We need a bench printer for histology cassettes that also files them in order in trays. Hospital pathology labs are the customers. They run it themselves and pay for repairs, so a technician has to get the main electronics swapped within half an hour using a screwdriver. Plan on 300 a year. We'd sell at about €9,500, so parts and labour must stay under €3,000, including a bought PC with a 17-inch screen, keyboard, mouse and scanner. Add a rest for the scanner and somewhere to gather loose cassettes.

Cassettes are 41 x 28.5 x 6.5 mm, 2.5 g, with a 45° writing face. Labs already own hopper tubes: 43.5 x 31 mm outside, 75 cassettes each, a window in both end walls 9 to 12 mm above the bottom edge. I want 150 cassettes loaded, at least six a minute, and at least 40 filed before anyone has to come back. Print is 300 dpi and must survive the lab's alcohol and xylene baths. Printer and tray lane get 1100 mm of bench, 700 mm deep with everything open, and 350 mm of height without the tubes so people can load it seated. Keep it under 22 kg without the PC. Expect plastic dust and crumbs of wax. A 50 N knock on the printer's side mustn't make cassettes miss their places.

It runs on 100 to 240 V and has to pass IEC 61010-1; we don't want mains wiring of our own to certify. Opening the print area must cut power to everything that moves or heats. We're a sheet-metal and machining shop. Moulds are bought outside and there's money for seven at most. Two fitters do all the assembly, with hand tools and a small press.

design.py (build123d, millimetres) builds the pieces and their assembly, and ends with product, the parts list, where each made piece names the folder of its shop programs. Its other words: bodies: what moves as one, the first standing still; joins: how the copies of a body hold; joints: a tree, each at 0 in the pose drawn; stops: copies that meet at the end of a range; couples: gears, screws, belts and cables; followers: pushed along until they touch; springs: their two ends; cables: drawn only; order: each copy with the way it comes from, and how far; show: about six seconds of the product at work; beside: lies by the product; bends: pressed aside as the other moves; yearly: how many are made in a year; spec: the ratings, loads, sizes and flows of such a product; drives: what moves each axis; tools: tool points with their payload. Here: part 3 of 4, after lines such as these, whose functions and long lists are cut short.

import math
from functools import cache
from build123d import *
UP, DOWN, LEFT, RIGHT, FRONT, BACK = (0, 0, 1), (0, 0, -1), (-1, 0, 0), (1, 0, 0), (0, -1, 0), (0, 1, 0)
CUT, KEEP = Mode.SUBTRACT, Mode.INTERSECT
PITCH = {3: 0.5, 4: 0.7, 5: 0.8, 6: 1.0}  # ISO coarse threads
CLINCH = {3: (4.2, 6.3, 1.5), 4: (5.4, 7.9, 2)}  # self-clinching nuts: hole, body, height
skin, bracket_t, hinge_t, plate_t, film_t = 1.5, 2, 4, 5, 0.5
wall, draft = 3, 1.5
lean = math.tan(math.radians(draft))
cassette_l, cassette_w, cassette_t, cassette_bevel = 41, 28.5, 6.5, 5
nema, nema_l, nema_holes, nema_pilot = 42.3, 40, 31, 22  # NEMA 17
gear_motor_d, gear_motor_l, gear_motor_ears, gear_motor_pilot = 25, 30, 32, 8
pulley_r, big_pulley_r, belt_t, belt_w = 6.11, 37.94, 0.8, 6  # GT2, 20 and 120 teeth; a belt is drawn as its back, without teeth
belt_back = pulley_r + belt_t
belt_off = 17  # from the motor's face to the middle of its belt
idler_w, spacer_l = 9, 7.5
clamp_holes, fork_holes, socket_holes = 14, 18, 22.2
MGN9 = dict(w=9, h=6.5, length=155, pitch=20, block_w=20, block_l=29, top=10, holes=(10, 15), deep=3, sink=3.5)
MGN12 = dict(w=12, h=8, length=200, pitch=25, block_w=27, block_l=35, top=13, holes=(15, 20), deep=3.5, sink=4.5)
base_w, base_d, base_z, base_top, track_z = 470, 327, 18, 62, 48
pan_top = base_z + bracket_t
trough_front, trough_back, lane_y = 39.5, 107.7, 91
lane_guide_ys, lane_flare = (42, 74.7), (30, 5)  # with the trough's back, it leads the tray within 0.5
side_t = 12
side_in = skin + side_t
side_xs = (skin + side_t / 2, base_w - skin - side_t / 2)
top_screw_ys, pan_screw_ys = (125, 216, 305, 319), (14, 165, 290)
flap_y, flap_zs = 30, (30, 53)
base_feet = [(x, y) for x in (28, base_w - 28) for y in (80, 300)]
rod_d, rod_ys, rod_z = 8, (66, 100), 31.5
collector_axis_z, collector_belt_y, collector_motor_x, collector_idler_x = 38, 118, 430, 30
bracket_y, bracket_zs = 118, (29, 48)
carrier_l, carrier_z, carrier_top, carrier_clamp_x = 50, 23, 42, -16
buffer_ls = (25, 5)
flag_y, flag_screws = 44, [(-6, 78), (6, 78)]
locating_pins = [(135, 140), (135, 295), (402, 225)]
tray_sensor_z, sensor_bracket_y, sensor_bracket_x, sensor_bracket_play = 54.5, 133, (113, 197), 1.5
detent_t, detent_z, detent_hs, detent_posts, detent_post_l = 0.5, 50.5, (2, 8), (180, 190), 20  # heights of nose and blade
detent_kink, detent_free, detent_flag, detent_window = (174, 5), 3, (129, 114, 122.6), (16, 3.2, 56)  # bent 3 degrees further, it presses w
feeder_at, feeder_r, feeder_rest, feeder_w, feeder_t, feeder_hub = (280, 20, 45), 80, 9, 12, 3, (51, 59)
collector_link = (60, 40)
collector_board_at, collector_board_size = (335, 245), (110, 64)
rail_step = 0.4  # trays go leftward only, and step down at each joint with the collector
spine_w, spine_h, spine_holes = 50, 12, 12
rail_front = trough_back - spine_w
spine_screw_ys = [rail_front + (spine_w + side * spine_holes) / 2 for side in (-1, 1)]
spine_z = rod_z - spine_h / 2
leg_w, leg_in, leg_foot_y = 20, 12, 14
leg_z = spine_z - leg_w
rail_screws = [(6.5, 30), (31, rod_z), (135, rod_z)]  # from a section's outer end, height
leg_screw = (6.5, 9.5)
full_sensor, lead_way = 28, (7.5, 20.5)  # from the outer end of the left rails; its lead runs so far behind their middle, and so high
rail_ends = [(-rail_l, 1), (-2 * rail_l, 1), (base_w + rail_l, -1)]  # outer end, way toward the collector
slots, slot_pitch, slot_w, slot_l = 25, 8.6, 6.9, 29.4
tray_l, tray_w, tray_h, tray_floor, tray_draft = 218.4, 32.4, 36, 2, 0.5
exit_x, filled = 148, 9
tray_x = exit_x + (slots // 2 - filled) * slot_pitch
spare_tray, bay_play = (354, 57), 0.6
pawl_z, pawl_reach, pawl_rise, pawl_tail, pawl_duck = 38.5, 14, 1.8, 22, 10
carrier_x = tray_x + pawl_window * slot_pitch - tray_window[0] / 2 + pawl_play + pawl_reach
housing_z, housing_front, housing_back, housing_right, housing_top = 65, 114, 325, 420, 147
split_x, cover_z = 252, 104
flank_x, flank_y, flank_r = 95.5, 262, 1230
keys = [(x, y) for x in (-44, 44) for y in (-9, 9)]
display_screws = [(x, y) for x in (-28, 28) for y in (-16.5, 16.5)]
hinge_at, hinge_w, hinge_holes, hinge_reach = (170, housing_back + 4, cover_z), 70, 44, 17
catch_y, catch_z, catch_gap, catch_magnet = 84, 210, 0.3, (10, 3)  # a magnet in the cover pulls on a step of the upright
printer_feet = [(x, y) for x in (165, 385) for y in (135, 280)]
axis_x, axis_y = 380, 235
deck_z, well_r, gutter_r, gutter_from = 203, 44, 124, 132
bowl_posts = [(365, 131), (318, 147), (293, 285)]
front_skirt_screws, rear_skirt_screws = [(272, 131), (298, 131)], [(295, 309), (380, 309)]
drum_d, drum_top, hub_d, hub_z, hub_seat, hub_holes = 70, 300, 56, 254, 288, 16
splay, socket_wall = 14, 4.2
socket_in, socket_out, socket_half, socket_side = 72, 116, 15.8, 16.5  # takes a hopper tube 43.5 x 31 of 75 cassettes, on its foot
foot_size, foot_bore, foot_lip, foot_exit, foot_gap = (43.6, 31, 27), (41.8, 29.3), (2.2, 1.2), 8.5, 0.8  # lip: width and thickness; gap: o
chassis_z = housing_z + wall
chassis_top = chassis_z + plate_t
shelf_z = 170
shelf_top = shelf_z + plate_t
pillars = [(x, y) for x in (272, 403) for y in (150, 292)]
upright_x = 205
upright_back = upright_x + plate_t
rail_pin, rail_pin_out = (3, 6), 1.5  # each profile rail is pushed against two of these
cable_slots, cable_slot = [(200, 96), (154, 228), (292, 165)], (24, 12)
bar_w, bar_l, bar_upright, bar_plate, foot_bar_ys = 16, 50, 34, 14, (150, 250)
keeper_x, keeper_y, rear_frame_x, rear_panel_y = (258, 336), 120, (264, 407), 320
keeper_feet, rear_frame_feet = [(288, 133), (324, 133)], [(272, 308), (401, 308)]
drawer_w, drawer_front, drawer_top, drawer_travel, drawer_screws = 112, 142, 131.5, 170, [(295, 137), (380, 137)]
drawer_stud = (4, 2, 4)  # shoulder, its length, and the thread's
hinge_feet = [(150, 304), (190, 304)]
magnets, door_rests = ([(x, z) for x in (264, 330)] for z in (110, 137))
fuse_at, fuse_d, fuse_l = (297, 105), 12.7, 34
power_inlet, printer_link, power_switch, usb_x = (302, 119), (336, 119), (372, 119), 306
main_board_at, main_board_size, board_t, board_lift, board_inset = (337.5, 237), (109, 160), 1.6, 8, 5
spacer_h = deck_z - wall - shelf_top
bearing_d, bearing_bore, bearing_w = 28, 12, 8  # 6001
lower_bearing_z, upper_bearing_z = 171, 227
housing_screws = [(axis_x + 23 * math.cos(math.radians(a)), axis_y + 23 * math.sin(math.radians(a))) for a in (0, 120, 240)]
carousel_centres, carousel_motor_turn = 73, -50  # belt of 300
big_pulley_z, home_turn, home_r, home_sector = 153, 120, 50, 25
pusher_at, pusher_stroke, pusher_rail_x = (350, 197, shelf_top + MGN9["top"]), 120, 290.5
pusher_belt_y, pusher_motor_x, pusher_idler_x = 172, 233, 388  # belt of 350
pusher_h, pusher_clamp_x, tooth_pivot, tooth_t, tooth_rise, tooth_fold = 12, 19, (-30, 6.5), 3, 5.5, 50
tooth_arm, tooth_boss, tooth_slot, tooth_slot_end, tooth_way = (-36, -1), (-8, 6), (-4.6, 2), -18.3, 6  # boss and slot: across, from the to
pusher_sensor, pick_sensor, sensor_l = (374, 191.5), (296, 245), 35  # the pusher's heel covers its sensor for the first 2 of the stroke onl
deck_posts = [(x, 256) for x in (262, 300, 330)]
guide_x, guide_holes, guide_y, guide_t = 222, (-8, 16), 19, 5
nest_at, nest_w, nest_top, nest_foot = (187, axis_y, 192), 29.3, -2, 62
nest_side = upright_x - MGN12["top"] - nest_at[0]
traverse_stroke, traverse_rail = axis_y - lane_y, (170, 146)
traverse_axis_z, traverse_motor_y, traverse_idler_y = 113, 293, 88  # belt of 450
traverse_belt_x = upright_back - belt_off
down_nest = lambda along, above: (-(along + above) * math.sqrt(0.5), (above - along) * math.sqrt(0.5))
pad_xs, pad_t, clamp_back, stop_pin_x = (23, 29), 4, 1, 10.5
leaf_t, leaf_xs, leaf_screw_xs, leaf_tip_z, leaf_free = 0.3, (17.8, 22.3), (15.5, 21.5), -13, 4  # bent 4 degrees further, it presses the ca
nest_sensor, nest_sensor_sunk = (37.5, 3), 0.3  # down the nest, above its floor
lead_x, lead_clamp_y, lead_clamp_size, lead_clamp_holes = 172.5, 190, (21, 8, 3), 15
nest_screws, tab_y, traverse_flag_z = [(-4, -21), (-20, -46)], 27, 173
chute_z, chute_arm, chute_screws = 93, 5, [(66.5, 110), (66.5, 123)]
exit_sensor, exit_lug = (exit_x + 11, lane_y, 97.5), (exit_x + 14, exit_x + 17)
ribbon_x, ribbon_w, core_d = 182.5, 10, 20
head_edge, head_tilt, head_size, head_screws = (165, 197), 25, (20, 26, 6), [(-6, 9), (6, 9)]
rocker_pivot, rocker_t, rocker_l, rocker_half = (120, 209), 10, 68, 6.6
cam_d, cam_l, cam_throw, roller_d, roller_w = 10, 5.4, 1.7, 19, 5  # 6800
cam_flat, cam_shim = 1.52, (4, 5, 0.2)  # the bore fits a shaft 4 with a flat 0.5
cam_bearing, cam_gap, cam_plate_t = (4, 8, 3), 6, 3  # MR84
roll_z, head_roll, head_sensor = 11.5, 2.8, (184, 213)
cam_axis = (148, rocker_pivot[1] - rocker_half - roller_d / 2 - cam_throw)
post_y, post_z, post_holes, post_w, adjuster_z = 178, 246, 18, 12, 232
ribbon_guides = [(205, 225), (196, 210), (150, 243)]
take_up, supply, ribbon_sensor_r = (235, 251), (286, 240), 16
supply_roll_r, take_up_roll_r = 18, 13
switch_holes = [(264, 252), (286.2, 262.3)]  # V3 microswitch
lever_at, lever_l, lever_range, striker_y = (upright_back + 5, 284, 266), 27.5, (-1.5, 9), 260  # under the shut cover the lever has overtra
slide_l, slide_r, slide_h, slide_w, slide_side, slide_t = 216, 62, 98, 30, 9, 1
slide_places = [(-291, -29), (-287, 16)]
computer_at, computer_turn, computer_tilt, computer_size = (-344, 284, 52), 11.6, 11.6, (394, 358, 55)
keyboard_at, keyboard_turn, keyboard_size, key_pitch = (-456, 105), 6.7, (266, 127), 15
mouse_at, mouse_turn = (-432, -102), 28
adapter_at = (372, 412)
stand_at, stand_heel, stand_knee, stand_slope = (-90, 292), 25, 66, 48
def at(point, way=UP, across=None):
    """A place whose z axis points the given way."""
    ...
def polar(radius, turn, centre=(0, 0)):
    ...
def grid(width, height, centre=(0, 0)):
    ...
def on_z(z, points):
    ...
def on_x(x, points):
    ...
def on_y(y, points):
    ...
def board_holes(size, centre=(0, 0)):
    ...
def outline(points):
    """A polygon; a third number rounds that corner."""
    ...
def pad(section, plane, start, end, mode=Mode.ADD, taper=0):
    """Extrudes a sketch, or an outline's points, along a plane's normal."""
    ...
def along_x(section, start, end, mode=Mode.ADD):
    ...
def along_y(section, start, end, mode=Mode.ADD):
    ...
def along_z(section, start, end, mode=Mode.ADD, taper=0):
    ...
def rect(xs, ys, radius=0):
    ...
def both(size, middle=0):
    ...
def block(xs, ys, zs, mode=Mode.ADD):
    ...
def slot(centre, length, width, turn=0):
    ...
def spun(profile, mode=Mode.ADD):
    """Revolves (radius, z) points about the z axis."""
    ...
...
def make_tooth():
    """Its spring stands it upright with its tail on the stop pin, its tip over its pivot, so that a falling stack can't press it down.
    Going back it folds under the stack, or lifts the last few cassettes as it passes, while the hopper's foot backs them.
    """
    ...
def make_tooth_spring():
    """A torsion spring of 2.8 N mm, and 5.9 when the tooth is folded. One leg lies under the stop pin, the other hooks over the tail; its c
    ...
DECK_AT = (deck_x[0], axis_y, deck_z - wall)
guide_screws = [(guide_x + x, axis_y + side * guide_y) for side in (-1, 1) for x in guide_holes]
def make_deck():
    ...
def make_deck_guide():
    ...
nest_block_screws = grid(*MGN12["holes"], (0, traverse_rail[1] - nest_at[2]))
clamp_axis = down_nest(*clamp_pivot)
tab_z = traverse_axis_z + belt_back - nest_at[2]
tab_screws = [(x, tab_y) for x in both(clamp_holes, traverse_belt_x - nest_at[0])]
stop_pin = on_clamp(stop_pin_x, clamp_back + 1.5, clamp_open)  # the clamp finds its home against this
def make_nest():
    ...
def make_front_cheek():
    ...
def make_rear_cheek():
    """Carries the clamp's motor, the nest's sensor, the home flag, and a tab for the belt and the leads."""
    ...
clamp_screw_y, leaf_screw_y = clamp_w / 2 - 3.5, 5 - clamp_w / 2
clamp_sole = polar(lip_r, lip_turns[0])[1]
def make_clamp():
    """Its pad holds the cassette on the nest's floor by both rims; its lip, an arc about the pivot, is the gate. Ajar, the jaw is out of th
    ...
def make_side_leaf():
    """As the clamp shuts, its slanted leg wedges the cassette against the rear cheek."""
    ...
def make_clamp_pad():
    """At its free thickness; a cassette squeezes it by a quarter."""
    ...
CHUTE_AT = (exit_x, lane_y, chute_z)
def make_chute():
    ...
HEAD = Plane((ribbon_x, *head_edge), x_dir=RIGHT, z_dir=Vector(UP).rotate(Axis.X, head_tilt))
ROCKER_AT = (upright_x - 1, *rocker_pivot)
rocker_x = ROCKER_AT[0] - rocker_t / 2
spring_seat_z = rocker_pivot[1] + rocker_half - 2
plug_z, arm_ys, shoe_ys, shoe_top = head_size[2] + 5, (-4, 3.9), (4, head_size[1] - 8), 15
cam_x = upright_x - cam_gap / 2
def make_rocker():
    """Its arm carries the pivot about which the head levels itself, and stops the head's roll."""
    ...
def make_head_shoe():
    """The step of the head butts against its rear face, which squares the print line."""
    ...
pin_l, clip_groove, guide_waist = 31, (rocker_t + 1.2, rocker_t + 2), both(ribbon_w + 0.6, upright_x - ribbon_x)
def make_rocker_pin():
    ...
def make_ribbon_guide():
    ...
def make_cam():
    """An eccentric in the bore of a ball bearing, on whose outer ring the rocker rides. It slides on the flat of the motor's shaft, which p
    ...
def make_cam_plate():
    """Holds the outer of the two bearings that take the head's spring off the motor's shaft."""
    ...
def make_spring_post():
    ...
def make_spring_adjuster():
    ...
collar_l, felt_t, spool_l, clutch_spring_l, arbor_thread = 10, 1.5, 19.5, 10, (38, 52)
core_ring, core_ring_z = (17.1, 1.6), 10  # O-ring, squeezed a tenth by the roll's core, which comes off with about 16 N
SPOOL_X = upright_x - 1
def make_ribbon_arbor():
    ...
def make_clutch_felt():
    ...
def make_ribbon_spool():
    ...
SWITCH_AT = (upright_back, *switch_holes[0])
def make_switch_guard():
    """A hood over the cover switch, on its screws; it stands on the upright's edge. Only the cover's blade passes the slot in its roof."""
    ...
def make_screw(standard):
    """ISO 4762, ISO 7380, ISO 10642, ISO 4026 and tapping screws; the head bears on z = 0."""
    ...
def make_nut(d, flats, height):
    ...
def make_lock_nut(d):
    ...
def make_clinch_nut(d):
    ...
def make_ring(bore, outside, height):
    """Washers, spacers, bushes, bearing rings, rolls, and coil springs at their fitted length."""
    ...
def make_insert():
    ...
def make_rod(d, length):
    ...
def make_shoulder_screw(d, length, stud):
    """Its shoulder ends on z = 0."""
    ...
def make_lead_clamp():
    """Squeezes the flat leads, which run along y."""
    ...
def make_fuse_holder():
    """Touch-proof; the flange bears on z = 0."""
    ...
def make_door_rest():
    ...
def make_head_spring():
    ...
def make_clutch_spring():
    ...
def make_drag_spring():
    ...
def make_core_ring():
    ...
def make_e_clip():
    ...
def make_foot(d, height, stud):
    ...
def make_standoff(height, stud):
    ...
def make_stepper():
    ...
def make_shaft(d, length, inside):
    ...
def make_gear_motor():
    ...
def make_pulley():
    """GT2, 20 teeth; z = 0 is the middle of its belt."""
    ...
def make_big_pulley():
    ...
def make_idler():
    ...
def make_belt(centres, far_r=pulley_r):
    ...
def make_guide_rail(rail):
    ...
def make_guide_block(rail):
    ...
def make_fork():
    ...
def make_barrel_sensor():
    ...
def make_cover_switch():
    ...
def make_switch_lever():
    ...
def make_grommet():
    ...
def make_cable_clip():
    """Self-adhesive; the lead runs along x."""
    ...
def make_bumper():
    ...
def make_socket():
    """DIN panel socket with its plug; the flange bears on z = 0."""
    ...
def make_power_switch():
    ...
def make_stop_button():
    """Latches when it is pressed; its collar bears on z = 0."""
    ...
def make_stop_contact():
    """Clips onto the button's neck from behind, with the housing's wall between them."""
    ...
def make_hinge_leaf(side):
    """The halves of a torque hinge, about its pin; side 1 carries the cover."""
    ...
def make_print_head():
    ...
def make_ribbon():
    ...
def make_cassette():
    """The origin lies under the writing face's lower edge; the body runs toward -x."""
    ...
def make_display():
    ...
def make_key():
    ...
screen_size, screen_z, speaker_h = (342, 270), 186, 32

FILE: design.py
def make_computer():
    """All-in-one PC; the origin lies at the middle of the front's lower edge."""
    width, height, depth = computer_size
    with BuildPart() as computer:
        along_y(rect(both(width), (0, height), 6), 0, 24)
        along_y(rect(both(width - 50), (20, height - 30), 20), 24, depth)
        along_y(rect(both(screen_size[0]), both(screen_size[1], screen_z)), 0, 4, CUT)
        for k in range(8):
            block(both(7, 85 + 12 * k), (-1, 0), both(3, speaker_h + 6))
    return computer.part


def make_screen():
    with BuildPart() as screen:
        block(both(screen_size[0] - 2.4), (2.5, 4), both(screen_size[1] - 2.4, screen_z))
    return screen.part


def make_speaker_bar():
    half = computer_size[0] / 2 - 2
    with BuildPart() as bar:
        along_y([(-half, 2, 3), (half, 2, 3), (half, speaker_h), (55, speaker_h, 150), (0, speaker_h - 11, 120), (-55, speaker_h, 150), (-half, speaker_h)], -1.5, 0)
        block(both(20), (-1.5, 0), (7, 18), CUT)
    return bar.part


def make_computer_foot():
    seat = Plane((0, 0, computer_at[2]), x_dir=RIGHT, z_dir=Vector(BACK).rotate(Axis.X, -computer_tilt))
    with BuildPart() as foot:
        for side in (1, -1):
            along_z([(side * x, y, 5) for x, y in ((20, 40), (128, -40), (170, 6), (60, 105), (20, 105))], 0, 12, taper=25)
        with Locations((0, 58)):
            spun([(0, 0), (50, 0), (50, 16, 4), (0, 16)])
        along_x([(55, 10), (100, 10), (110, 200, 15), (60, 200)], *both(80))
        pad(rect(both(100), (-200, 20)), seat, -40, computer_size[2], CUT)
    return foot.part


def make_keyboard():
    width, depth = keyboard_size
    top = Plane((0, 0, 14), x_dir=RIGHT, z_dir=Vector(UP).rotate(Axis.X, 3.5))
    with BuildPart() as keyboard:
        along_z(rect(both(width), both(depth), 5), 0, 20)
        pad(rect(both(300), both(200)), top, 0, 20, CUT)
        caps = [(key_pitch * (column - 7.75 + row % 2 / 2), 17 * row - 28, key_pitch) for row in range(5) for column in range(16)]
        caps += [(key_pitch * (column - 7.75), -45, key_pitch) for column in (0, 1, 2, 3, *range(10, 16))] + [(-1.25 * key_pitch, -45, 6 * key_pitch)]
        add([extrude(top * Pos(x, y, -1) * outline(rect(both(w - 1), both(16))), 6, taper=15, mode=Mode.PRIVATE) for x, y, w in caps])
    return keyboard.part


def mouse_body(inset=0):
    """Blunt at its buttons, round under the palm."""
    sections = []
    for z, half, front, rear, corner in ((0, 28, 46, -50, 10), (10, 30, 48, -52, 10), (20, 27, 38, -47, 12), (28, 19, 18, -36, 11), (31, 9, 0, -24, 6)):
        half, front, rear = half - inset, front - inset, rear + inset
        sections.append(Pos(0, 0, z - inset * z / 31) * outline([(-half, rear, 0.9 * half), (half, rear, 0.9 * half), (0.9 * half, front, corner - inset), (-0.9 * half, front, corner - inset)]))
    return loft(sections, mode=Mode.PRIVATE)


def make_mouse():
    with BuildPart() as mouse:
        add(mouse_body())
        with BuildPart(mode=CUT):  # seams round the shell, and behind and between the buttons
            block(both(70), both(120), both(0.8, 12))
            block(both(70), both(0.8, 6), (12, 40))
            block(both(0.8), (6, 60), (12, 40))
            add(mouse_body(1), mode=CUT)
        rounds(18, [(-3, 26, 19)], RIGHT, 6)  # wheel
    return mouse.part


scanner_dish = 40


def scanner_loft(rows):
    """Rounded sections (along, width, height) that lie on the cradle."""
    add(loft([Plane.XZ.offset(-y) * outline(rect(both(w), (0, h), min(w, h) / 2.6)) for y, w, h in rows], mode=Mode.PRIVATE))


def make_scanner():
    with BuildPart() as scanner:
        scanner_loft([(-12, 46, 42), (12, 46, 44), (38, 42, 38), (62, 45, 34), (88, 37, 30), (108, 24, 24)])
        block(both(13), both(17, 28), (-8, 4))  # trigger
        along_z(rect(both(26), both(26, 18), 9), scanner_dish, 50, CUT)  # the button's dish
        along_z(slot((0, -1), 6, 2), 42, 50, CUT)  # lamp
        along_z(rect(both(20), both(6, -7.5), 1), 41.4, 50, CUT)  # the label's recess
    return scanner.part


def make_scanner_nose():
    with BuildPart() as nose:
        scanner_loft([(-34, 56, 40), (-24, 66, 46), (-12, 62, 44)])
        along_y(rect(both(40), both(24, 20), 7), -34, -31, CUT)  # window
    return nose.part


def make_scanner_boot():
    with BuildPart() as boot:
        spun([(0, 0), (7.5, 0), (5, 22, 2), (0, 22)])
    return boot.part


def make_scanner_button():
    with BuildPart() as button:
        along_z(rect(both(20), both(20), 7), 0, 5)
        fillet(button.faces().sort_by(Axis.Z)[-1].edges(), 1.5)
    return button.part


def make_adapter():
    with BuildPart() as adapter:
        along_z(rect(both(167), both(67), 6), 0, 35)
    return adapter.part


# ---------------------------------------------------------------- where the pieces stand
def facing(points, way, across=None):
    return [at(point, way, across) for point in points]


def on_rails(points, y, way):
    """Screws in the extension rails, given from each section's outer end."""
    return facing([(end + hand * x, y, z) for end, hand in rail_ends for x, z in points], way)


NEST = Pos(nest_at)
ON_NEST = Rot(0, -45, 0)
PUSHER = Pos(pusher_at)
CARRIER = Pos(carrier_x, 0, 0)
RAILS = [Pos(end, rail_front + spine_w / 2, 0) * Rot(0, 0, 90 - 90 * hand) for end, hand in rail_ends]
STEPPERS = [at((*carousel_motor, shelf_top), DOWN, (*polar(1, carousel_motor_turn + 90), 0)), at((pusher_motor_x, pusher_belt_y, shelf_z), UP, BACK),
            at((upright_back, traverse_motor_y, traverse_axis_z), LEFT, FRONT), at(MOTOR_BRACKET_AT, FRONT, LEFT)]
IDLERS = [at((pusher_idler_x, pusher_belt_y, shelf_top)), at((upright_x, traverse_idler_y, traverse_axis_z), LEFT), at(IDLER_BRACKET_AT, FRONT)]
CLAMP = NEST * Pos(clamp_axis[0], 0, clamp_axis[1]) * ON_NEST
CLAMP_MOTOR = CLAMP * at((0, nest_w / 2 + bracket_t, 0), FRONT, RIGHT)
GEAR_MOTORS = [Pos(feeder_at), at((upright_back, *cam_axis), LEFT, FRONT), at((upright_back, *take_up), LEFT, BACK)]
FEEDER = Pos(*feeder_at[:2], feeder_hub[0]) * Rot(0, 0, feeder_rest)
TOOTH = PUSHER * Pos(tooth_pivot[0], tooth_y, tooth_pivot[1])
TOOTH_SPRING = TOOTH * at((0, -tooth_t / 2 - 0.55, 0), FRONT, RIGHT)
FULL_SENSOR = Pos(rail_ends[1][0] + full_sensor, rail_front + spine_w / 2, 0)
SPOOLS = [at((SPOOL_X, *axis), LEFT, UP) for axis in (take_up, supply)]
CAM = at((cam_x, *cam_axis), LEFT, UP)
ROLLER = CAM * Pos(cam_throw, 0, -roller_w / 2)
CAM_PLATE = at((upright_x - cam_gap, *cam_axis), LEFT, BACK)
CAM_BEARINGS = [at((upright_x, *cam_axis), RIGHT), CAM_PLATE]
ROLL = HEAD.location * at((0, shoe_ys[0], roll_z), FRONT)
LEAD_CLAMPS = [NEST * Pos(lead_x - nest_at[0], tab_y, tab_z + bracket_t), Pos(lead_x, lead_clamp_y, chassis_top)]
NEST_SENSOR = NEST * at(on_y(nest_w / 2 + bracket_t, [down_nest(*nest_sensor)])[0], BACK)
HINGE_PLATE = LEAVES[1].location * Pos(0, -hinge_reach, -wall - hinge_t)
FUSE = at((fuse_at[0], keeper_y, fuse_at[1]), FRONT, RIGHT)
BELT_CLAMPS = [PUSHER * at((pusher_clamp_x, pusher_face - belt_t, pusher_belt_z - pusher_at[2]), FRONT, UP),
               NEST * at((traverse_belt_x - nest_at[0], tab_y, tab_z - belt_t), DOWN, RIGHT),
               CARRIER * at((carrier_clamp_x, collector_belt_y, collector_axis_z - pulley_r), UP, BACK)]
FORKS = [at((*polar(home_r, home_turn, (axis_x, axis_y)), shelf_z), DOWN, (*polar(1, home_turn), 0)), at((upright_x, *traverse_fork), LEFT, UP),
         *facing(on_z(pan_top, collector_forks), UP, BACK), at((detent_flag[0], sensor_bracket_y, detent_z), FRONT, RIGHT)]
SOCKETS = [*facing(on_y(rear_panel_y, [power_inlet, printer_link]), BACK, RIGHT), at((collector_link[0], base_d, collector_link[1]), BACK, RIGHT)]
DISPLAY = PANEL.location * Pos(0, 0, -wall - board_lift)
COMPUTER = Pos(computer_at) * Rot(0, 0, computer_turn) * Rot(-computer_tilt, 0, 0)
SCANNER = Pos(stand_at) * CRADLE.location * Pos(0, 0, bracket_t / 2)
PUSHER_RAIL = Pos(pusher_rail_x, pusher_at[1], shelf_top)
TRAVERSE_RAIL = at((upright_x, *traverse_rail), LEFT, BACK)


def on_flank(y, z, way):
    """A place on the inside of the print cover's left flank."""
    radius = flank_r - wall - (z - cover_z) * lean
    inward = Vector(math.sqrt(radius ** 2 - (y - flank_y) ** 2), flank_y - y, -radius * lean).normalized()
    point = Vector(flank_x + flank_r - math.sqrt(radius ** 2 - (y - flank_y) ** 2), y, z)
    return at(point + inward * 0.02, inward, Vector(way) - inward * inward.dot(Vector(way)))

CLIPS = [on_flank(175, 240, BACK), on_flank(262, 240, BACK), on_flank(296, 175, DOWN), at((124, 217, chassis_top), UP, FRONT), at((152, 166, chassis_top), UP, RIGHT),
         *facing(on_x(upright_back, [(200, 235), (258, 235)]), RIGHT, BACK), HINGE_PLATE * at((-47, 0, 0), DOWN, BACK), at((22, 152, pan_top), UP, BACK), at((150, 196, pan_top), UP, RIGHT)]
spool_end = collar_l + felt_t + spool_l
collector_posts = board_holes(collector_board_size, collector_board_at)

# Screws by their job: the standard, and a place for each, z toward the head
SCREWS = {
    "Pan screw": ("ISO7380 M4x10", facing([(x, y, base_z) for x in side_xs for y in pan_screw_ys], DOWN)),
    "Top screw": ("ISO7380 M4x10", facing([(x, y, base_top) for x in side_xs for y in top_screw_ys], UP)),
    "Front cover screw": ("ISO7380 M3x8", [at((x, flap_y, z), way) for x, way in ((0, LEFT), (base_w, RIGHT)) for z in flap_zs]),
    "Spine screw": ("ISO4762 M4x20", [at((x, y, rod_z), way) for x, way in ((side_in, RIGHT), (base_w - side_in, LEFT)) for y in spine_screw_ys]),
    "Leg screw": ("ISO4762 M4x30", [rail * at((leg_in, 0, leg_z), DOWN) for rail in RAILS]),
    "Rail cover screw": ("ISO7380 M3x8", on_rails(rail_screws + [leg_screw], rail_front - skin, FRONT)),
    "Rail back screw": ("ISO7380 M3x8", on_rails(rail_screws[1:] + [leg_screw], trough_back + skin, BACK)),
    "Bracket screw": ("ISO7380 M4x10", [at((x, bracket_y, z), way) for x, way in ((side_in + bracket_t, RIGHT), (base_w - side_in - bracket_t, LEFT)) for z in bracket_zs]),
    "Flag screw": ("ISO7380 M3x8", [CARRIER * place for place in facing(on_z(carrier_top + skin, flag_screws), UP)]),
    "Locating pin screw": ("ISO7380 M4x8", facing(on_z(base_top - skin, locating_pins), DOWN)),
    "Board screw": ("ISO7380 M3x6", facing(on_z(chassis_top + board_lift + board_t, main_board_posts) + on_z(pan_top + board_lift + board_t, collector_posts), UP)),
    "Stepper screw, thread lock": ("ISO7380 M3x8", [motor * Pos(x, y, plate_t) for motor in STEPPERS[:3] for x, y in grid(nema_holes, nema_holes)]),
    "Collector stepper screw, thread lock": ("ISO7380 M3x6", [STEPPERS[3] * Pos(x, y, bracket_t) for x, y in grid(nema_holes, nema_holes)]),
    "Pulley set screw, thread lock": ("ISO4026 M3x5", [motor * at((7, 0, belt_off - 7), RIGHT) for motor in STEPPERS]),
    "Idler screw": ("ISO4762 M4x30", [idler * Pos(0, 0, spacer_l + idler_w) for idler in IDLERS[:2]]),
    "Collector idler screw": ("ISO4762 M4x25", [IDLERS[2] * Pos(0, 0, spacer_l + idler_w)]),
    "Belt clamp screw, thread lock": ("ISO7380 M3x10", [clamp * Pos(x, 0, bracket_t) for clamp in BELT_CLAMPS for x in both(clamp_holes)]),
    "Fork screw": ("ISO7380 M3x8", [fork * Pos(x, 0, 3) for fork in FORKS for x in both(fork_holes)]),
    "Socket screw": ("ISO7380 M3x8", [socket * Pos(x, 0, 1) for socket in SOCKETS for x in both(socket_holes)]),
    "Pillar screw": ("ISO10642 M4x12", facing(on_z(chassis_z, pillars), DOWN)),
    "Shelf screw": ("ISO4762 M4x12", facing(on_z(shelf_top, pillars), UP)),
    "Panel foot screw": ("ISO10642 M3x8", facing(on_z(chassis_z, keeper_feet + rear_frame_feet + hinge_feet), DOWN)),
    "Foot bar screw": ("ISO4762 M4x20", facing(on_z(chassis_top + bar_w, foot_bar_screws), UP)),
    "Shelf bar screw": ("ISO4762 M4x20", facing(on_z(shelf_z - bar_w, shelf_bar_screws), DOWN)),
    "Upright screw": ("ISO7380 M4x12", facing(on_x(upright_x, upright_foot_screws + upright_shelf_screws), LEFT)),
    "Skirt screw": ("ISO7380 M3x6", facing(on_z(housing_top + wall, front_skirt_screws + rear_skirt_screws), UP)),
    "Bowl screw": ("ISO10642 M3x8", facing(on_z(deck_z, bowl_posts), UP)),
    "Deck screw": ("ISO10642 M3x8", facing(on_z(deck_z, deck_posts), UP)),
    "Deck guide screw": ("ISO7380 M3x8", facing(on_z(deck_z + guide_t, guide_screws), UP)),
    "Housing screw": ("ISO7380 M4x10", facing(on_z(shelf_top + 6, housing_screws), UP)),
    "Spindle screw, thread lock": ("ISO7380 M4x10", [at((axis_x, axis_y, big_pulley_z - skin), DOWN)]),
    "Spindle set screw, thread lock": ("ISO4026 M4x6", [CAROUSEL * at((bearing_bore / 2 + 5.5, 0, big_pulley_screw_z - deck_z), RIGHT)]),
    "Hub screw": ("ISO4762 M3x12", [CAROUSEL * Pos(*polar(hub_holes / 2, a), drum_h - 5) for a in (0, 120, 240)]),
    "Drum screw": ("ISO7380 M4x10", [CAROUSEL * at(drum_screw_point(way), way) for way in drum_screw_ways]),
    "Fan cheek screw": ("TAPPING 2.2x9.5", [CAROUSEL * at(point, cheek_way(side)) for side in (1, -1) for point in cheek_points(side, 2)]),
    "Pusher rail screw": ("ISO4762 M3x8", [PUSHER_RAIL * Pos(x, 0, MGN9["h"] - MGN9["sink"]) for x in rail_holes(MGN9, 0)]),
    "Pusher screw, thread lock": ("ISO4762 M3x8", [PUSHER * Pos(x, y, pusher_h - 6.5) for x, y in grid(*MGN9["holes"])]),
    "Traverse rail screw": ("ISO4762 M3x8", [TRAVERSE_RAIL * Pos(x, 0, MGN12["h"] - MGN12["sink"]) for x in rail_holes(MGN12, 0)]),
    "Nest screw, thread lock": ("ISO4762 M3x10", [NEST * place for place in facing(on_x(nest_side - 7, nest_block_screws), LEFT)]),
    "Nest cheek screw, thread lock": ("ISO7380 M3x8", [NEST * at((x, y, z), way) for y, way in zip(both(nest_w + 2 * bracket_t), (FRONT, BACK)) for x, z in nest_screws]),
    "Gear motor screw, thread lock": ("ISO7380 M3x6", [motor * at((x, 0, -1), DOWN) for motor in (CLAMP_MOTOR, GEAR_MOTORS[2], GEAR_MOTORS[0]) for x in both(gear_motor_ears)]),
    "Cam motor screw, thread lock": ("ISO7380 M3x16", [GEAR_MOTORS[1] * at((x, 0, -1), DOWN) for x in both(gear_motor_ears)]),
    "Leaf screw, thread lock": ("ISO7380 M3x5", [CLAMP * Pos(x, leaf_screw_y, clamp_back + leaf_t) for x in leaf_screw_xs]),
    "Lead clamp screw": ("ISO7380 M3x6", [clamp * Pos(x, 0, lead_clamp_size[2]) for clamp in LEAD_CLAMPS for x in both(lead_clamp_holes)]),
    "Sensor bracket screw": ("ISO7380 M3x6", facing(on_z(base_z, sensor_bracket_screws), DOWN)),
    "Detent screw, thread lock": ("ISO7380 M3x6", facing(on_y(DETENT_AT[1] - detent_t, detent_nuts[:2]), FRONT)),
    "Feeder plate screw": ("ISO7380 M3x8", facing(on_z(feeder_at[2] + feeder_plate_t, feeder_posts), UP)),
    "Drawer screw": ("ISO7380 M3x6", facing(on_y(rear_panel_y, drawer_screws), BACK)),
    "Clamp set screw, thread lock": ("ISO4026 M3x4", [CLAMP * at((-5.5, clamp_screw_y, 0), LEFT)]),
    "Feeder set screw, thread lock": ("ISO4026 M3x4", [FEEDER * at((-5.5, 0, (feeder_hub[1] - feeder_hub[0]) / 2), LEFT)]),
    "Arbor set screw, thread lock": ("ISO4026 M3x6", [spool * at((out, 0, 5), RIGHT) for spool, out in zip(SPOOLS, (7.5, 8))]),
    "Chute screw": ("ISO7380 M3x10", facing(on_x(upright_x - chute_arm, chute_screws), LEFT)),
    "Pin screw, thread lock": ("ISO7380 M3x10", facing(on_x(upright_back, ribbon_guides + [rocker_pivot]), RIGHT)),
    "Post screw": ("ISO4762 M3x16", facing([(upright_x - post_w, y, post_z) for y in both(post_holes, post_y)], LEFT)),
    "Head screw, thread lock": ("ISO4762 M3x12", [HEAD.location * Pos(*p, shoe_top) for p in head_screws]),
    "Switch screw": ("ISO7380 M3x25", facing(on_x(upright_back + 10 + skin, switch_holes), RIGHT)),
    "Hinge screw": ("ISO7380 M4x10", [at(point, LEAVES[side].z_dir) for side in (1, -1) for point in hinge_points(side, 2.5)]),
    "Display post screw": ("ISO10642 M3x6", [PANEL.location * Pos(p) for p in display_screws]),
    "Display board screw": ("ISO7380 M3x5", [DISPLAY * at((*p, -board_t), DOWN) for p in display_screws]),
}

# Other pieces with several copies
PLACES = {
    "Side plate": [Pos(x - side_t / 2, 0, pan_top) for x in side_xs],
    "Base foot": facing(on_z(base_z, base_feet), UP),
    "Guide rod": facing([(skin + 0.5, y, rod_z) for y in rod_ys], RIGHT),
    "Left rail cover": [Pos(end, rail_front, 0) for end, _ in rail_ends[:2]],
    "Rail back": [Pos(end, trough_back + skin / 2, 0) * Rot(0, 0, 90 - 90 * hand) for end, hand in rail_ends],
    "Leg": [rail * Pos(leg_in, 0, leg_z) for rail in RAILS],
    "Rail foot": [rail * Pos(leg_in, y, leg_z) for rail in RAILS for y in (-leg_foot_y, leg_foot_y)],
    "Tray": [Pos(tray_x, lane_y, track_z), Pos(*spare_tray, track_z)],
    "Cassette": [*(Pos(exit_x - (k + 1) * slot_pitch + cassette_t / 2, lane_y, track_z + tray_floor + cassette_l) * Rot(0, -90, 0) for k in range(filled)),
                 NEST * Pos(0, (nest_w - cassette_w) / 2, 0) * ON_NEST],
    "Locating pin": facing(on_z(base_top, locating_pins), UP),
    "Printer foot": facing(on_z(housing_z, printer_feet), UP),
    "Board post": facing(on_z(chassis_top, main_board_posts), UP),
    "Pan post": facing(on_z(base_z, collector_posts), UP),
    "Foot nut": facing(on_z(pan_top, base_feet), UP),
    "Sheet nut": [*facing(on_z(base_z, collector_fork_screws), DOWN), *facing(on_z(chassis_top + skin, keeper_feet + rear_frame_feet), UP),
                  *facing(on_z(housing_top - skin, front_skirt_screws + rear_skirt_screws), DOWN), *facing(on_z(pan_top + skin, sensor_bracket_screws), UP),
                  *facing(on_y(rear_panel_y - 2 * skin, drawer_screws), FRONT), *facing(on_z(base_z, feeder_posts), DOWN), *facing(on_y(sensor_bracket_y + skin, detent_nuts), BACK)],
    "Carrier insert": [CARRIER * place for place in facing(on_z(collector_axis_z - belt_back, carrier_inserts), UP)],
    "Detent post": facing(on_y(sensor_bracket_y, detent_nuts[:2]), FRONT),
    "Feeder post": facing(on_z(pan_top, feeder_posts), UP),
    "Tooth pin": [PUSHER * place for place in facing(tooth_pins, FRONT)],
    "Cam shim": [CAM * at((0, 0, side * cam_l / 2), (0, 0, side)) for side in (-1, 1)],
    "Hopper foot": [CAROUSEL * Rot(0, 0, side * splay) * Pos((socket_in + socket_out) / 2, 0, foot_gap) for side in (1, -1)],
    "Lock nut": [*(socket * at((x, 0, -skin), DOWN, BACK) for socket in SOCKETS for x in both(socket_holes)),
                 *(NEST * at((x, y, tab_z + bracket_t), UP, BACK) for x, y in tab_screws), *facing(on_x(upright_x, switch_holes), LEFT)],
    "Gear motor nut": [CLAMP_MOTOR * Pos(x, 0, bracket_t) for x in both(gear_motor_ears)],
    "Traverse bumper": facing(on_x(upright_x, bumpers), LEFT),
    "Grommet": facing(on_x(upright_x, cable_slots), RIGHT, BACK),
    "Cable clip": CLIPS,
    "Deck post": facing(on_z(shelf_top, deck_posts + bowl_posts), UP),
    "Display post": [DISPLAY * Pos(p) for p in display_screws],
    "Key": [DISPLAY * Pos(p) for p in keys],
    "Pillar": facing(on_z(chassis_top, pillars), UP),
    "Corner bar": [*(Pos(bar_x, y, chassis_top + bar_w / 2) for y in foot_bar_ys), Pos(bar_x, axis_y, shelf_z - bar_w / 2)],
    "Door magnet": facing(on_y(housing_front + wall, magnets), BACK),
    "Door rest": facing(on_y(housing_front + wall, door_rests), FRONT),
    "Lead clamp": LEAD_CLAMPS,
    "Rail pin": [*facing(on_x(upright_x - rail_pin_out, traverse_rail_pins), RIGHT), *facing(on_z(shelf_top + rail_pin_out, pusher_rail_pins), DOWN)],
    "Cam spacer": facing(on_x(upright_x, ears(cam_axis)), LEFT),
    "Cam bearing outer ring": CAM_BEARINGS,
    "Cam bearing inner ring": CAM_BEARINGS,
    "Stepper": STEPPERS,
    "Stepper rotor": STEPPERS,
    "Pulley": [motor * Pos(0, 0, belt_off) for motor in STEPPERS],
    "Idler spacer": IDLERS,
    "Idler race": [idler * Pos(0, 0, spacer_l) for idler in IDLERS],
    "Idler": [idler * Pos(0, 0, spacer_l + idler_w / 2) for idler in IDLERS],
    "Idler washer": [idler * at((0, 0, -t), DOWN) for idler, t in zip(IDLERS, (plate_t, plate_t, bracket_t))],
    "Idler nut": [idler * at((0, 0, -t - 0.8), DOWN) for idler, t in zip(IDLERS, (plate_t, plate_t, bracket_t))],
    "Belt clamp": BELT_CLAMPS,
    "Home fork": FORKS,
    "Link socket": SOCKETS[1:],
    "Reflex sensor": [at((*pusher_sensor, pusher_at[2] - 1.5)), at((*pick_sensor, deck_z - wall - 2)), at((SPOOL_X - collar_l - felt_t - 0.5, *ribbon_sensor), LEFT),
                      at((upright_x, *head_sensor), LEFT), NEST_SENSOR * at((0, 0, nest_sensor_sunk - bracket_t), DOWN), at(exit_sensor, LEFT), at((exit_x, trough_back + skin + 0.5, tray_sensor_z), FRONT),
                      FULL_SENSOR * Pos(0, 0, track_z - rail_step - skin - 0.3)],
    "Sensor nut": [*facing(on_z(shelf_z, [pusher_sensor, pick_sensor]), DOWN), *facing(on_z(shelf_top, [pusher_sensor, pick_sensor]), UP),
                   at((upright_back, *ribbon_sensor), RIGHT), at((upright_x, *ribbon_sensor), LEFT), at((upright_back, *head_sensor), RIGHT), NEST_SENSOR,
                   *(at((x, *exit_sensor[1:]), way, BACK) for x, way in zip(exit_lug, (LEFT, RIGHT))),
                   *(at((exit_x, y, tray_sensor_z), way, RIGHT) for y, way in ((sensor_bracket_y, FRONT), (sensor_bracket_y + skin, BACK))), FULL_SENSOR * at((0, 0, spine_z), DOWN)],
    "Gear motor": GEAR_MOTORS,
    "Gear motor shaft": [GEAR_MOTORS[0] * Rot(0, 0, 180 + feeder_rest), *facing(on_x(upright_back, [cam_axis, take_up]), LEFT, UP)],
    "Bearing outer ring": facing([(axis_x, axis_y, z) for z in (lower_bearing_z, upper_bearing_z)], UP),
    "Bearing inner ring": facing([(axis_x, axis_y, z) for z in (lower_bearing_z, upper_bearing_z)], UP),
    "Fan cheek": [CAROUSEL * CHEEKS[side] * Pos(0, 0, -side) for side in (1, -1)],
    "Deck guide": [Pos(guide_x, axis_y - guide_y, deck_z), Pos(guide_x, axis_y + guide_y, deck_z + guide_t) * Rot(180, 0, 0)],
    "Ribbon guide": facing(on_x(upright_x, ribbon_guides), LEFT),
    "Ribbon arbor": SPOOLS,
    "Clutch felt": [spool * Pos(0, 0, collar_l) for spool in SPOOLS],
    "Ribbon spool": [spool * Pos(0, 0, collar_l + felt_t) for spool in SPOOLS],
    "Clutch washer": [spool * Pos(0, 0, spool_end + z) for spool in SPOOLS for z in (0, 1.6 + clutch_spring_l)],
    "Core ring": [spool * Pos(0, 0, collar_l + felt_t + core_ring_z) for spool in SPOOLS],
    "Clutch nut": [spool * Pos(0, 0, spool_end + 3.2 + clutch_spring_l) for spool in SPOOLS],
    "Slide floor": [Pos(p) for p in slide_places],
    "Slide side": [Pos(x, y + shift) for x, y in slide_places for shift in both(slide_w + slide_t)],
    **{name: places for name, (_, places) in SCREWS.items()},
}


def copies(name, piece=None):
    piece = piece or make_screw(SCREWS[name][0])
    return [place * piece for place in PLACES[name]]


if __name__ == "__main__":
    assembly = Compound(children=[
        Pos(0, 0, base_z) * make_pan(),  # Pan-1
        Pos(0, 0, track_z) * make_collector_top(),  # Collector top-1
        Pos(0, lane_guide_ys[0], track_z) * make_lane_guide(),  # Lane guide-1
        Pos(spare_bay[1], lane_guide_ys[0], track_z) * make_bay_stop(),  # Bay stop-1
        Pos(0, 0, base_z) * make_front_cover(),  # Front cover-1
        *copies("Side plate", make_side_plate()),  # Side plate
        *copies("Base foot", make_foot(25, base_z, 4)),  # Base foot
        RAILS[1] * Pos(0, 0, rod_z) * make_long_spine(),  # Long spine-1
        RAILS[2] * Pos(0, 0, rod_z) * make_short_spine(),  # Short spine-1
        *copies("Left rail cover", make_left_rail_cover()),  # Left rail cover
        Pos(rail_ends[2][0], rail_front, 0) * make_right_rail_cover(),  # Right rail cover-1
        *copies("Rail back", make_rail_back()),  # Rail back
        *copies("Leg", make_leg()),  # Leg
        *copies("Rail foot", make_foot(20, leg_z, 7)),  # Rail foot
        *copies("Guide rod", make_rod(rod_d, base_w - 4)),  # Guide rod
        at((side_in, rod_ys[0], rod_z), RIGHT) * make_ring(rod_d - 0.3, 13, buffer_ls[0]),  # Left buffer-1
        at((base_w - side_in, rod_ys[0], rod_z), LEFT) * make_ring(rod_d - 0.3, 13, buffer_ls[1]),  # Right buffer-1
        CARRIER * Pos(0, lane_y, carrier_z) * make_carrier(),  # Carrier-1
        CARRIER * Pos(0, flag_y, carrier_top) * make_carrier_flag(),  # Carrier flag-1
        CARRIER * Pos(0, lane_y, pawl_z) * make_tray_pawl(),  # Tray pawl-1
        CARRIER * at((0, rod_ys[1] + 7.5, pawl_z), FRONT) * make_rod(*pawl_pin),  # Pawl pin-1
        Pos(exit_x, sensor_bracket_y, pan_top) * make_sensor_bracket(),  # Sensor bracket-1
        Pos(DETENT_AT) * make_detent(),  # Detent-1
        *copies("Detent post", make_standoff(detent_post_l, 5)),  # Detent post
        *copies("Carrier insert", make_insert()),  # Carrier insert
        Pos(feeder_at) * make_feeder_plate(),  # Feeder plate-1
        *copies("Feeder post", make_standoff(feeder_at[2] - pan_top, 5)),  # Feeder post
        Pos(feeder_at) * Pos(feeder_stop) * make_rod(3, 10),  # Feeder pin-1
        FEEDER * make_feeder_arm(),  # Feeder arm-1
        Pos(MOTOR_BRACKET_AT) * make_motor_bracket(),  # Motor bracket-1
        Pos(IDLER_BRACKET_AT) * make_idler_bracket(),  # Idler bracket-1
        STEPPERS[3] * Pos(0, 0, belt_off) * make_belt(collector_motor_x - collector_idler_x),  # Collector belt-1
        Pos(*collector_board_at, pan_top + board_lift) * make_collector_board(),  # Collector board-1
        *copies("Tray", make_tray()),  # Tray
        *copies("Cassette", make_cassette()),  # Cassette
        *copies("Locating pin", make_locating_pin()),  # Locating pin
        Pos(HOUSING_AT) * make_lower_housing(),  # Lower housing-1
        *copies("Printer foot", make_foot(20, housing_z - base_top, 8)),  # Printer foot
        Pos(DOOR_AT) * make_door(),  # Door-1
        *copies("Door magnet", make_rod(8, keeper_y - housing_front - wall)),  # Door magnet
        *copies("Door rest", make_door_rest()),  # Door rest
        STOP.location * make_stop_button(),  # Stop button-1
        STOP.location * make_stop_contact(),  # Stop contact-1
        Pos(BOWL_AT) * make_bowl_skirt(),  # Bowl skirt-1
        Pos(BOWL_AT) * make_bowl(),  # Bowl-1
        Pos(COVER_AT) * make_print_cover(),  # Print cover-1
        Pos(CATCH_AT) * make_rod(*catch_magnet),  # Cover magnet-1
        Pos(hinge_at) * make_hinge_leaf(1),  # Hinge leaf-1
        Pos(hinge_at) * make_hinge_leaf(-1),  # Hinge base-1
        HINGE_PLATE * make_hinge_plate(),  # Hinge plate-1
        PANEL.location * make_key_panel(),  # Key panel-1
        DISPLAY * Pos(0, 0, -board_t) * make_display_board(),  # Display board-1
        DISPLAY * make_display(),  # Display-1
        *copies("Key", make_key()),  # Key
        *copies("Display post", make_standoff(board_lift, 0)),  # Display post
        Pos(CHASSIS_AT) * make_base_plate(),  # Base plate-1
        Pos(UPRIGHT_AT) * make_upright(),  # Upright-1
        Pos(SHELF_AT) * make_shelf(),  # Shelf-1
        *copies("Pillar", make_pillar()),  # Pillar
        *copies("Corner bar", make_corner_bar()),  # Corner bar
        Pos(HINGE_BRACKET_AT) * make_hinge_bracket(),  # Hinge bracket-1
        Pos(KEEPER_AT) * make_door_keeper(),  # Door keeper-1
        FUSE * make_fuse_holder(),  # Fuse holder-1
        Pos(REAR_FRAME_AT) * make_rear_frame(),  # Rear frame-1
        Pos(REAR_PANEL_AT) * make_rear_panel(),  # Rear panel-1
        Pos(*drawer_stud_at, chassis_top) * make_shoulder_screw(*drawer_stud),  # Drawer stud-1
        SOCKETS[0] * make_socket(),  # Inlet socket-1
        *copies("Link socket", make_socket()),  # Link socket
        *copies("Sheet nut", make_clinch_nut(3)),  # Sheet nut
        *copies("Foot nut", make_clinch_nut(4)),  # Foot nut
        *copies("Lock nut", make_lock_nut(3)),  # Lock nut
        *copies("Gear motor nut", make_nut(3, 5.5, 2.4)),  # Gear motor nut
        *copies("Pan post", make_ring(3, CLINCH[3][0], bracket_t + board_lift)),  # Pan post
        *copies("Grommet", make_grommet()),  # Grommet
        *copies("Cable clip", make_cable_clip()),  # Cable clip
        *copies("Lead clamp", make_lead_clamp()),  # Lead clamp
        *copies("Rail pin", make_rod(*rail_pin)),  # Rail pin
        at((power_switch[0], rear_panel_y, power_switch[1]), BACK, RIGHT) * make_power_switch(),  # Power switch-1
        Pos(*main_board_at, chassis_top + board_lift) * make_main_board(),  # Main board-1
        *copies("Board post", make_ring(3, CLINCH[3][0], board_lift)),  # Board post
        *copies("Stepper", make_stepper()),  # Stepper
        *copies("Stepper rotor", make_shaft(5, 24, 33.5)),  # Stepper rotor
        *copies("Pulley", make_pulley()),  # Pulley
        *copies("Idler spacer", make_ring(4.3, 8, spacer_l)),  # Idler spacer
        *copies("Idler race", make_ring(4.05, 7, idler_w)),  # Idler race
        *copies("Idler", make_idler()),  # Idler
        *copies("Idler washer", make_ring(4.3, 9, 0.8)),  # Idler washer
        *copies("Idler nut", make_lock_nut(4)),  # Idler nut
        *copies("Belt clamp", make_belt_clamp()),  # Belt clamp
        *copies("Home fork", make_fork()),  # Home fork
        *copies("Reflex sensor", make_barrel_sensor()),  # Reflex sensor
        *copies("Sensor nut", make_nut(5, 8, 2.5)),  # Sensor nut
        *copies("Gear motor", make_gear_motor()),  # Gear motor
        *copies("Gear motor shaft", make_shaft(4, 14, 14)),  # Gear motor shaft
        CLAMP_MOTOR * make_gear_motor(),  # Clamp motor-1
        CLAMP_MOTOR * Rot(0, 0, 180) * make_shaft(4, 14, 14),  # Clamp motor shaft-1
        Pos(axis_x, axis_y, shelf_top) * make_bearing_housing(),  # Bearing housing-1
        *copies("Bearing outer ring", make_ring(17.2, bearing_d, bearing_w)),  # Bearing outer ring
        *copies("Bearing inner ring", make_ring(bearing_bore, 17.1, bearing_w)),  # Bearing inner ring
        Pos(axis_x, axis_y, lower_bearing_z + bearing_w) * make_bearing_spacer(),  # Bearing spacer-1
        CAROUSEL * Pos(0, 0, spindle_z - deck_z) * make_spindle(),  # Spindle-1
        CAROUSEL * Pos(0, 0, big_pulley_z - deck_z) * make_big_pulley(),  # Carousel pulley-1
        Pos(axis_x, axis_y, big_pulley_z) * Rot(0, 0, home_turn + home_sector / 2) * make_home_flag(),  # Home flag-1
        Pos(*carousel_motor, shelf_top - belt_off) * Rot(0, 0, carousel_motor_turn + 180) * make_belt(carousel_centres, big_pulley_r),  # Carousel belt-1
        CAROUSEL * Pos(0, 0, hub_z - deck_z) * make_hub(),  # Hub-1
        CAROUSEL * make_carousel(),  # Carousel-1
        *copies("Fan cheek", make_fan_cheek()),  # Fan cheek
        *copies("Hopper foot", make_hopper_foot()),  # Hopper foot

        PUSHER_RAIL * make_guide_rail(MGN9),  # Pusher rail-1
        PUSHER * Pos(0, 0, -MGN9["top"]) * make_guide_block(MGN9),  # Pusher block-1
        PUSHER * make_pusher(),  # Pusher-1
        TOOTH * make_tooth(),  # Tooth-1
        TOOTH_SPRING * make_tooth_spring(),  # Tooth spring-1
        *copies("Tooth pin", make_rod(3, tooth_boss[1] - tooth_boss[0])),  # Tooth pin
        Pos(pusher_motor_x, pusher_belt_y, pusher_belt_z) * make_belt(pusher_idler_x - pusher_motor_x),  # Pusher belt-1
        Pos(DECK_AT) * make_deck(),  # Deck-1
        *copies("Deck guide", make_deck_guide()),  # Deck guide
        *copies("Deck post", make_standoff(spacer_h, 5)),  # Deck post
        TRAVERSE_RAIL * make_guide_rail(MGN12),  # Traverse rail-1
        at((upright_x, axis_y, traverse_rail[1]), LEFT, BACK) * make_guide_block(MGN12),  # Traverse block-1
        STEPPERS[2] * Pos(0, 0, belt_off) * make_belt(traverse_motor_y - traverse_idler_y),  # Traverse belt-1
        *copies("Traverse bumper", make_bumper()),  # Traverse bumper
        NEST * make_nest(),  # Nest-1
        NEST * Pos(0, -nest_w / 2, 0) * make_front_cheek(),  # Front cheek-1
        NEST * Pos(0, nest_w / 2, 0) * make_rear_cheek(),  # Rear cheek-1
        CLAMP * make_clamp(),  # Clamp-1
        CLAMP * Pos(0, 0, clamp_sole) * make_clamp_pad(),  # Clamp pad-1
        CLAMP * at((0, -nest_w / 2 - bracket_t, 0), BACK) * make_rod(4, 16),  # Clamp pin-1
        CLAMP * make_side_leaf(),  # Side leaf-1
        NEST * at(on_y(nest_w / 2 + bracket_t, [stop_pin])[0], FRONT) * make_rod(3, 35),  # Stop pin-1
        Pos(CHUTE_AT) * make_chute(),  # Chute-1
        Pos(ROCKER_AT) * make_rocker(),  # Rocker-1
        at(ROCKER_AT, LEFT) * make_ring(6.02, 8, rocker_t),  # Rocker bush-1
        at((upright_x, *rocker_pivot), LEFT) * make_rocker_pin(),  # Rocker pin-1
        at((upright_x - clip_groove[0] - 0.05, *rocker_pivot), LEFT, FRONT) * make_e_clip(),  # Rocker clip-1
        HEAD.location * make_print_head(),  # Print head-1
        HEAD.location * make_head_shoe(),  # Head shoe-1
        ROLL * make_shoulder_screw(4, shoe_ys[0] - arm_ys[0], 6),  # Head pivot-1
        CAM * Pos(cam_throw, 0, 0) * make_cam(),  # Cam-1
        *copies("Cam shim", make_ring(*cam_shim)),  # Cam shim
        ROLLER * make_ring(13, roller_d, roller_w),  # Roller outer ring-1
        ROLLER * make_ring(cam_d, 12.9, roller_w),  # Roller inner ring-1
        CAM_PLATE * make_cam_plate(),  # Cam plate-1
        *copies("Cam spacer", make_ring(3.2, 6, cam_gap)),  # Cam spacer
        *copies("Cam bearing outer ring", make_ring(5.3, *cam_bearing[1:])),  # Cam bearing outer ring
        *copies("Cam bearing inner ring", make_ring(cam_bearing[0], 5.2, cam_bearing[2])),  # Cam bearing inner ring
        Pos(rocker_x, post_y, post_z) * make_spring_post(),  # Spring post-1
        Pos(rocker_x, post_y, adjuster_z) * make_spring_adjuster(),  # Spring adjuster-1
        Pos(rocker_x, post_y, spring_seat_z) * make_head_spring(),  # Head spring-1
        *copies("Ribbon guide", make_ribbon_guide()),  # Ribbon guide
        at((upright_back, *supply), LEFT) * make_rod(4, 14),  # Supply pin-1
        *copies("Ribbon arbor", make_ribbon_arbor()),  # Ribbon arbor
        *copies("Clutch felt", make_clutch_felt()),  # Clutch felt
        *copies("Ribbon spool", make_ribbon_spool()),  # Ribbon spool
        *copies("Clutch washer", make_ring(6.4, 12, 1.6)),  # Clutch washer
        *copies("Core ring", make_core_ring()),  # Core ring
        SPOOLS[0] * Pos(0, 0, spool_end + 1.6) * make_clutch_spring(),  # Clutch spring-1
        SPOOLS[1] * Pos(0, 0, spool_end + 1.6) * make_drag_spring(),  # Drag spring-1
        *copies("Clutch nut", make_lock_nut(6)),  # Clutch nut
        at((ribbon_x + ribbon_w / 2, *take_up), LEFT) * make_ring(core_d, 2 * take_up_roll_r, ribbon_w),  # Take-up roll-1
        at((ribbon_x + ribbon_w / 2, *supply), LEFT) * make_ring(core_d, 2 * supply_roll_r, ribbon_w),  # Supply roll-1
        Pos(ribbon_x, *head_edge) * make_ribbon(),  # Ribbon-1
        Pos(SWITCH_AT) * make_cover_switch(),  # Cover switch-1
        Pos(SWITCH_AT) * make_switch_guard(),  # Switch guard-1
        Pos(lever_at) * make_switch_lever(),  # Switch lever-1
        *copies("Slide floor", make_slide_floor()),  # Slide floor
        *copies("Slide side", make_slide_side()),  # Slide side
        COMPUTER * make_computer(),  # Computer-1
        COMPUTER * make_screen(),  # Screen-1
        COMPUTER * make_speaker_bar(),  # Speaker bar-1
        Pos(computer_at[:2]) * Rot(0, 0, computer_turn) * make_computer_foot(),  # Computer foot-1
        Pos(keyboard_at) * Rot(0, 0, keyboard_turn) * make_keyboard(),  # Keyboard-1
        Pos(mouse_at) * Rot(0, 0, mouse_turn) * make_mouse(),  # Mouse-1
        Pos(stand_at) * make_scanner_stand(),  # Scanner stand-1
        SCANNER * make_scanner(),  # Scanner-1
        SCANNER * make_scanner_nose(),  # Scanner nose-1
        SCANNER * at((0, 108, 12), BACK) * make_scanner_boot(),  # Scanner boot-1
        SCANNER * Pos(0, 18, scanner_dish) * make_scanner_button(),  # Scanner button-1
        Pos(adapter_at) * make_adapter(),  # Power adapter-1
        *copies("Pan screw"),  # Pan screw
        *copies("Top screw"),  # Top screw
        *copies("Front cover screw"),  # Front cover screw
        *copies("Spine screw"),  # Spine screw
        *copies("Leg screw"),  # Leg screw
        *copies("Rail cover screw"),  # Rail cover screw
        *copies("Rail back screw"),  # Rail back screw
        *copies("Bracket screw"),  # Bracket screw
        *copies("Flag screw"),  # Flag screw
        *copies("Locating pin screw"),  # Locating pin screw
        *copies("Board screw"),  # Board screw
        *copies("Stepper screw, thread lock"),  # Stepper screw, thread lock
        *copies("Collector stepper screw, thread lock"),  # Collector stepper screw, thread lock
        *copies("Pulley set screw, thread lock"),  # Pulley set screw, thread lock
        *copies("Idler screw"),  # Idler screw
        *copies("Collector idler screw"),  # Collector idler screw
        *copies("Belt clamp screw, thread lock"),  # Belt clamp screw, thread lock
        *copies("Fork screw"),  # Fork screw
        *copies("Socket screw"),  # Socket screw
        *copies("Pillar screw"),  # Pillar screw
        *copies("Shelf screw"),  # Shelf screw
        *copies("Panel foot screw"),  # Panel foot screw
        *copies("Foot bar screw"),  # Foot bar screw
        *copies("Shelf bar screw"),  # Shelf bar screw
        *copies("Upright screw"),  # Upright screw
        *copies("Skirt screw"),  # Skirt screw
        *copies("Bowl screw"),  # Bowl screw
        *copies("Deck screw"),  # Deck screw
        *copies("Deck guide screw"),  # Deck guide screw
        *copies("Housing screw"),  # Housing screw
        *copies("Spindle screw, thread lock"),  # Spindle screw, thread lock
        *copies("Spindle set screw, thread lock"),  # Spindle set screw, thread lock
        *copies("Hub screw"),  # Hub screw
        *copies("Drum screw"),  # Drum screw
        *copies("Fan cheek screw"),  # Fan cheek screw
        *copies("Pusher rail screw"),  # Pusher rail screw
        *copies("Pusher screw, thread lock"),  # Pusher screw, thread lock
        *copies("Traverse rail screw"),  # Traverse rail screw
        *copies("Nest screw, thread lock"),  # Nest screw, thread lock
        *copies("Nest cheek screw, thread lock"),  # Nest cheek screw, thread lock
        *copies("Gear motor screw, thread lock"),  # Gear motor screw, thread lock
        *copies("Clamp set screw, thread lock"),  # Clamp set screw, thread lock
        *copies("Cam motor screw, thread lock"),  # Cam motor screw, thread lock
        *copies("Feeder set screw, thread lock"),  # Feeder set screw, thread lock
        *copies("Feeder plate screw"),  # Feeder plate screw
        *copies("Detent screw, thread lock"),  # Detent screw, thread lock
        *copies("Drawer screw"),  # Drawer screw
        *copies("Leaf screw, thread lock"),  # Leaf screw, thread lock
        *copies("Lead clamp screw"),  # Lead clamp screw
        *copies("Sensor bracket screw"),  # Sensor bracket screw
        *copies("Arbor set screw, thread lock"),  # Arbor set screw, thread lock
        *copies("Chute screw"),  # Chute screw
        *copies("Pin screw, thread lock"),  # Pin screw, thread lock
        *copies("Post screw"),  # Post screw
        *copies("Head screw, thread lock"),  # Head screw, thread lock
        *copies("Switch screw"),  # Switch screw
        *copies("Hinge screw"),  # Hinge screw
        *copies("Display post screw"),  # Display post screw
        *copies("Display board screw"),  # Display board screw
    ])


# ---------------------------------------------------------------- the product
def every(*names):
    return [f"{name}-{k + 1}" for name in names for k in range(len(PLACES.get(name, [0])))]


def some(name, *numbers):
    return [f"{name}-{k}" for k in numbers]


def made(name, material, finish, **more):
    return {name: {"folder": name.lower().replace(" ", "_"), "material": material, "finish": finish, **more}}


def bought(name, what, finish=None, material=None, grams=None, **more):
    return {name: {key: value for key, value in dict(bought=what, finish=finish, material=material, grams=grams, **more).items() if value is not None}}


def thread(d, start, end, male=False, pitch=None):
    return {"male": male, "d": d, "pitch": pitch or PITCH[d], "from": list(start), "to": list(end)}


def sockets(d, points, depth):
    return [thread(d, p, (p[0], p[1], p[2] - depth)) for p in points]


def put(names, way=UP, travel=40, **more):
    return [{"put": every(names) if isinstance(names, str) else names, "from": list(way), "travel": travel, **more}]


def laid(name, how="threaded"):
    return [{"put": every(name), "in_place": how}]


def drive(name, *numbers, travel=None, **more):
    """Drives these screws, each along its own axis."""
    standard, places = SCREWS[name]
    ways = {}
    for k in numbers or range(1, len(places) + 1):
        ways.setdefault(tuple(round(v, 5) + 0 for v in Plane(places[k - 1]).z_dir), []).append(f"{name}-{k}")
    return [step for way, names in ways.items() for step in put(names, way, travel or float(standard.split("x")[1]) + 2, **more)]


def group(name, *steps):
    return [{"group": name, "steps": sum(steps, [])}]


def fit_stepper(k, screws):
    way = Plane(STEPPERS[k - 1]).z_dir
    return put([f"Stepper-{k}", f"Stepper rotor-{k}"], -way, 30) + screws


def fit_pulley(k):
    return put(some("Pulley", k), Plane(STEPPERS[k - 1]).z_dir, 20) + drive("Pulley set screw, thread lock", k)


def fit_idler(k):
    way = Plane(IDLERS[k - 1]).z_dir
    return (put(some("Idler spacer", k), way, 20) + put([f"Idler race-{k}", f"Idler-{k}"], way, 20) + (drive("Idler screw", k) if k < 3 else drive("Collector idler screw"))
            + put(some("Idler washer", k), -way, 14) + put(some("Idler nut", k), -way, 14))


def fit_belt(name, k):
    return laid(name, "wound") + [{"put": some("Belt clamp", k), "path": [list(Plane(BELT_CLAMPS[k - 1]).z_dir * 3), list(Plane(BELT_CLAMPS[k - 1]).x_dir * (-20 if k == 2 else 25))]}] + drive("Belt clamp screw, thread lock", 2 * k - 1, 2 * k)


def fit_fork(k):
    return put(some("Home fork", k), Plane(FORKS[k - 1]).z_dir, 20) + drive("Fork screw", 2 * k - 1, 2 * k)


def put_gear_motor(k):
    return put([f"Gear motor-{k}", f"Gear motor shaft-{k}"], -Plane(GEAR_MOTORS[k - 1]).z_dir, 20)


def cam_bearing_rings(k):
    return [f"Cam bearing {ring} ring-{k}" for ring in ("outer", "inner")]


def hinge(name, on, point, axis, **more):
    return {"name": name, "type": "hinge", "on": on, "moves": name, "at": list(point), "axis": list(axis), **more}


def slide(name, point, axis, travel, **more):
    return {"name": name, "type": "slide", "on": "frame", "moves": name, "at": list(point), "axis": list(axis), "range": list(travel), **more}


WHITE, COATED, BLACK = "#ececea plastic", "#e4e4e0 paint", "#161616 plastic"
ALU, SHEET_ALU, STEEL, PLATE = "aluminium 6061-T6", "aluminium 5052-H32", "steel DC01", "mild steel S235"
STAINLESS, FREE_STAINLESS, ACETAL = "stainless steel 304", "stainless steel 303", "acetal (POM)"
STEPPER = "NEMA 17 stepper motor 1.8 degree 0.42 N m 1.5 A"
# The small motors give 10 mN m at 600 rpm and 15 near rest; two planetary stages pass on three quarters of it, three stages 0.6
GEAR_MOTOR, SLOW_GEAR_MOTOR = (f"25 mm stepper gear motor {ratio}:1 {torque} N m 0.4 A with encoder" for ratio, torque in ((20, 0.22), (75, 0.6)))
COMPUTER_UNIT, SCANNER_UNIT = "all-in-one PC with 17 inch screen", "USB hand barcode scanner"
STOP_UNIT = "latching emergency stop button for a 22 mm hole, with clip-on opening contact 24 V DC 5 A"
TRAVEL_TURNS = 360 / 40  # degrees of a 20-tooth GT2 pulley for each millimetre

pieces = {}
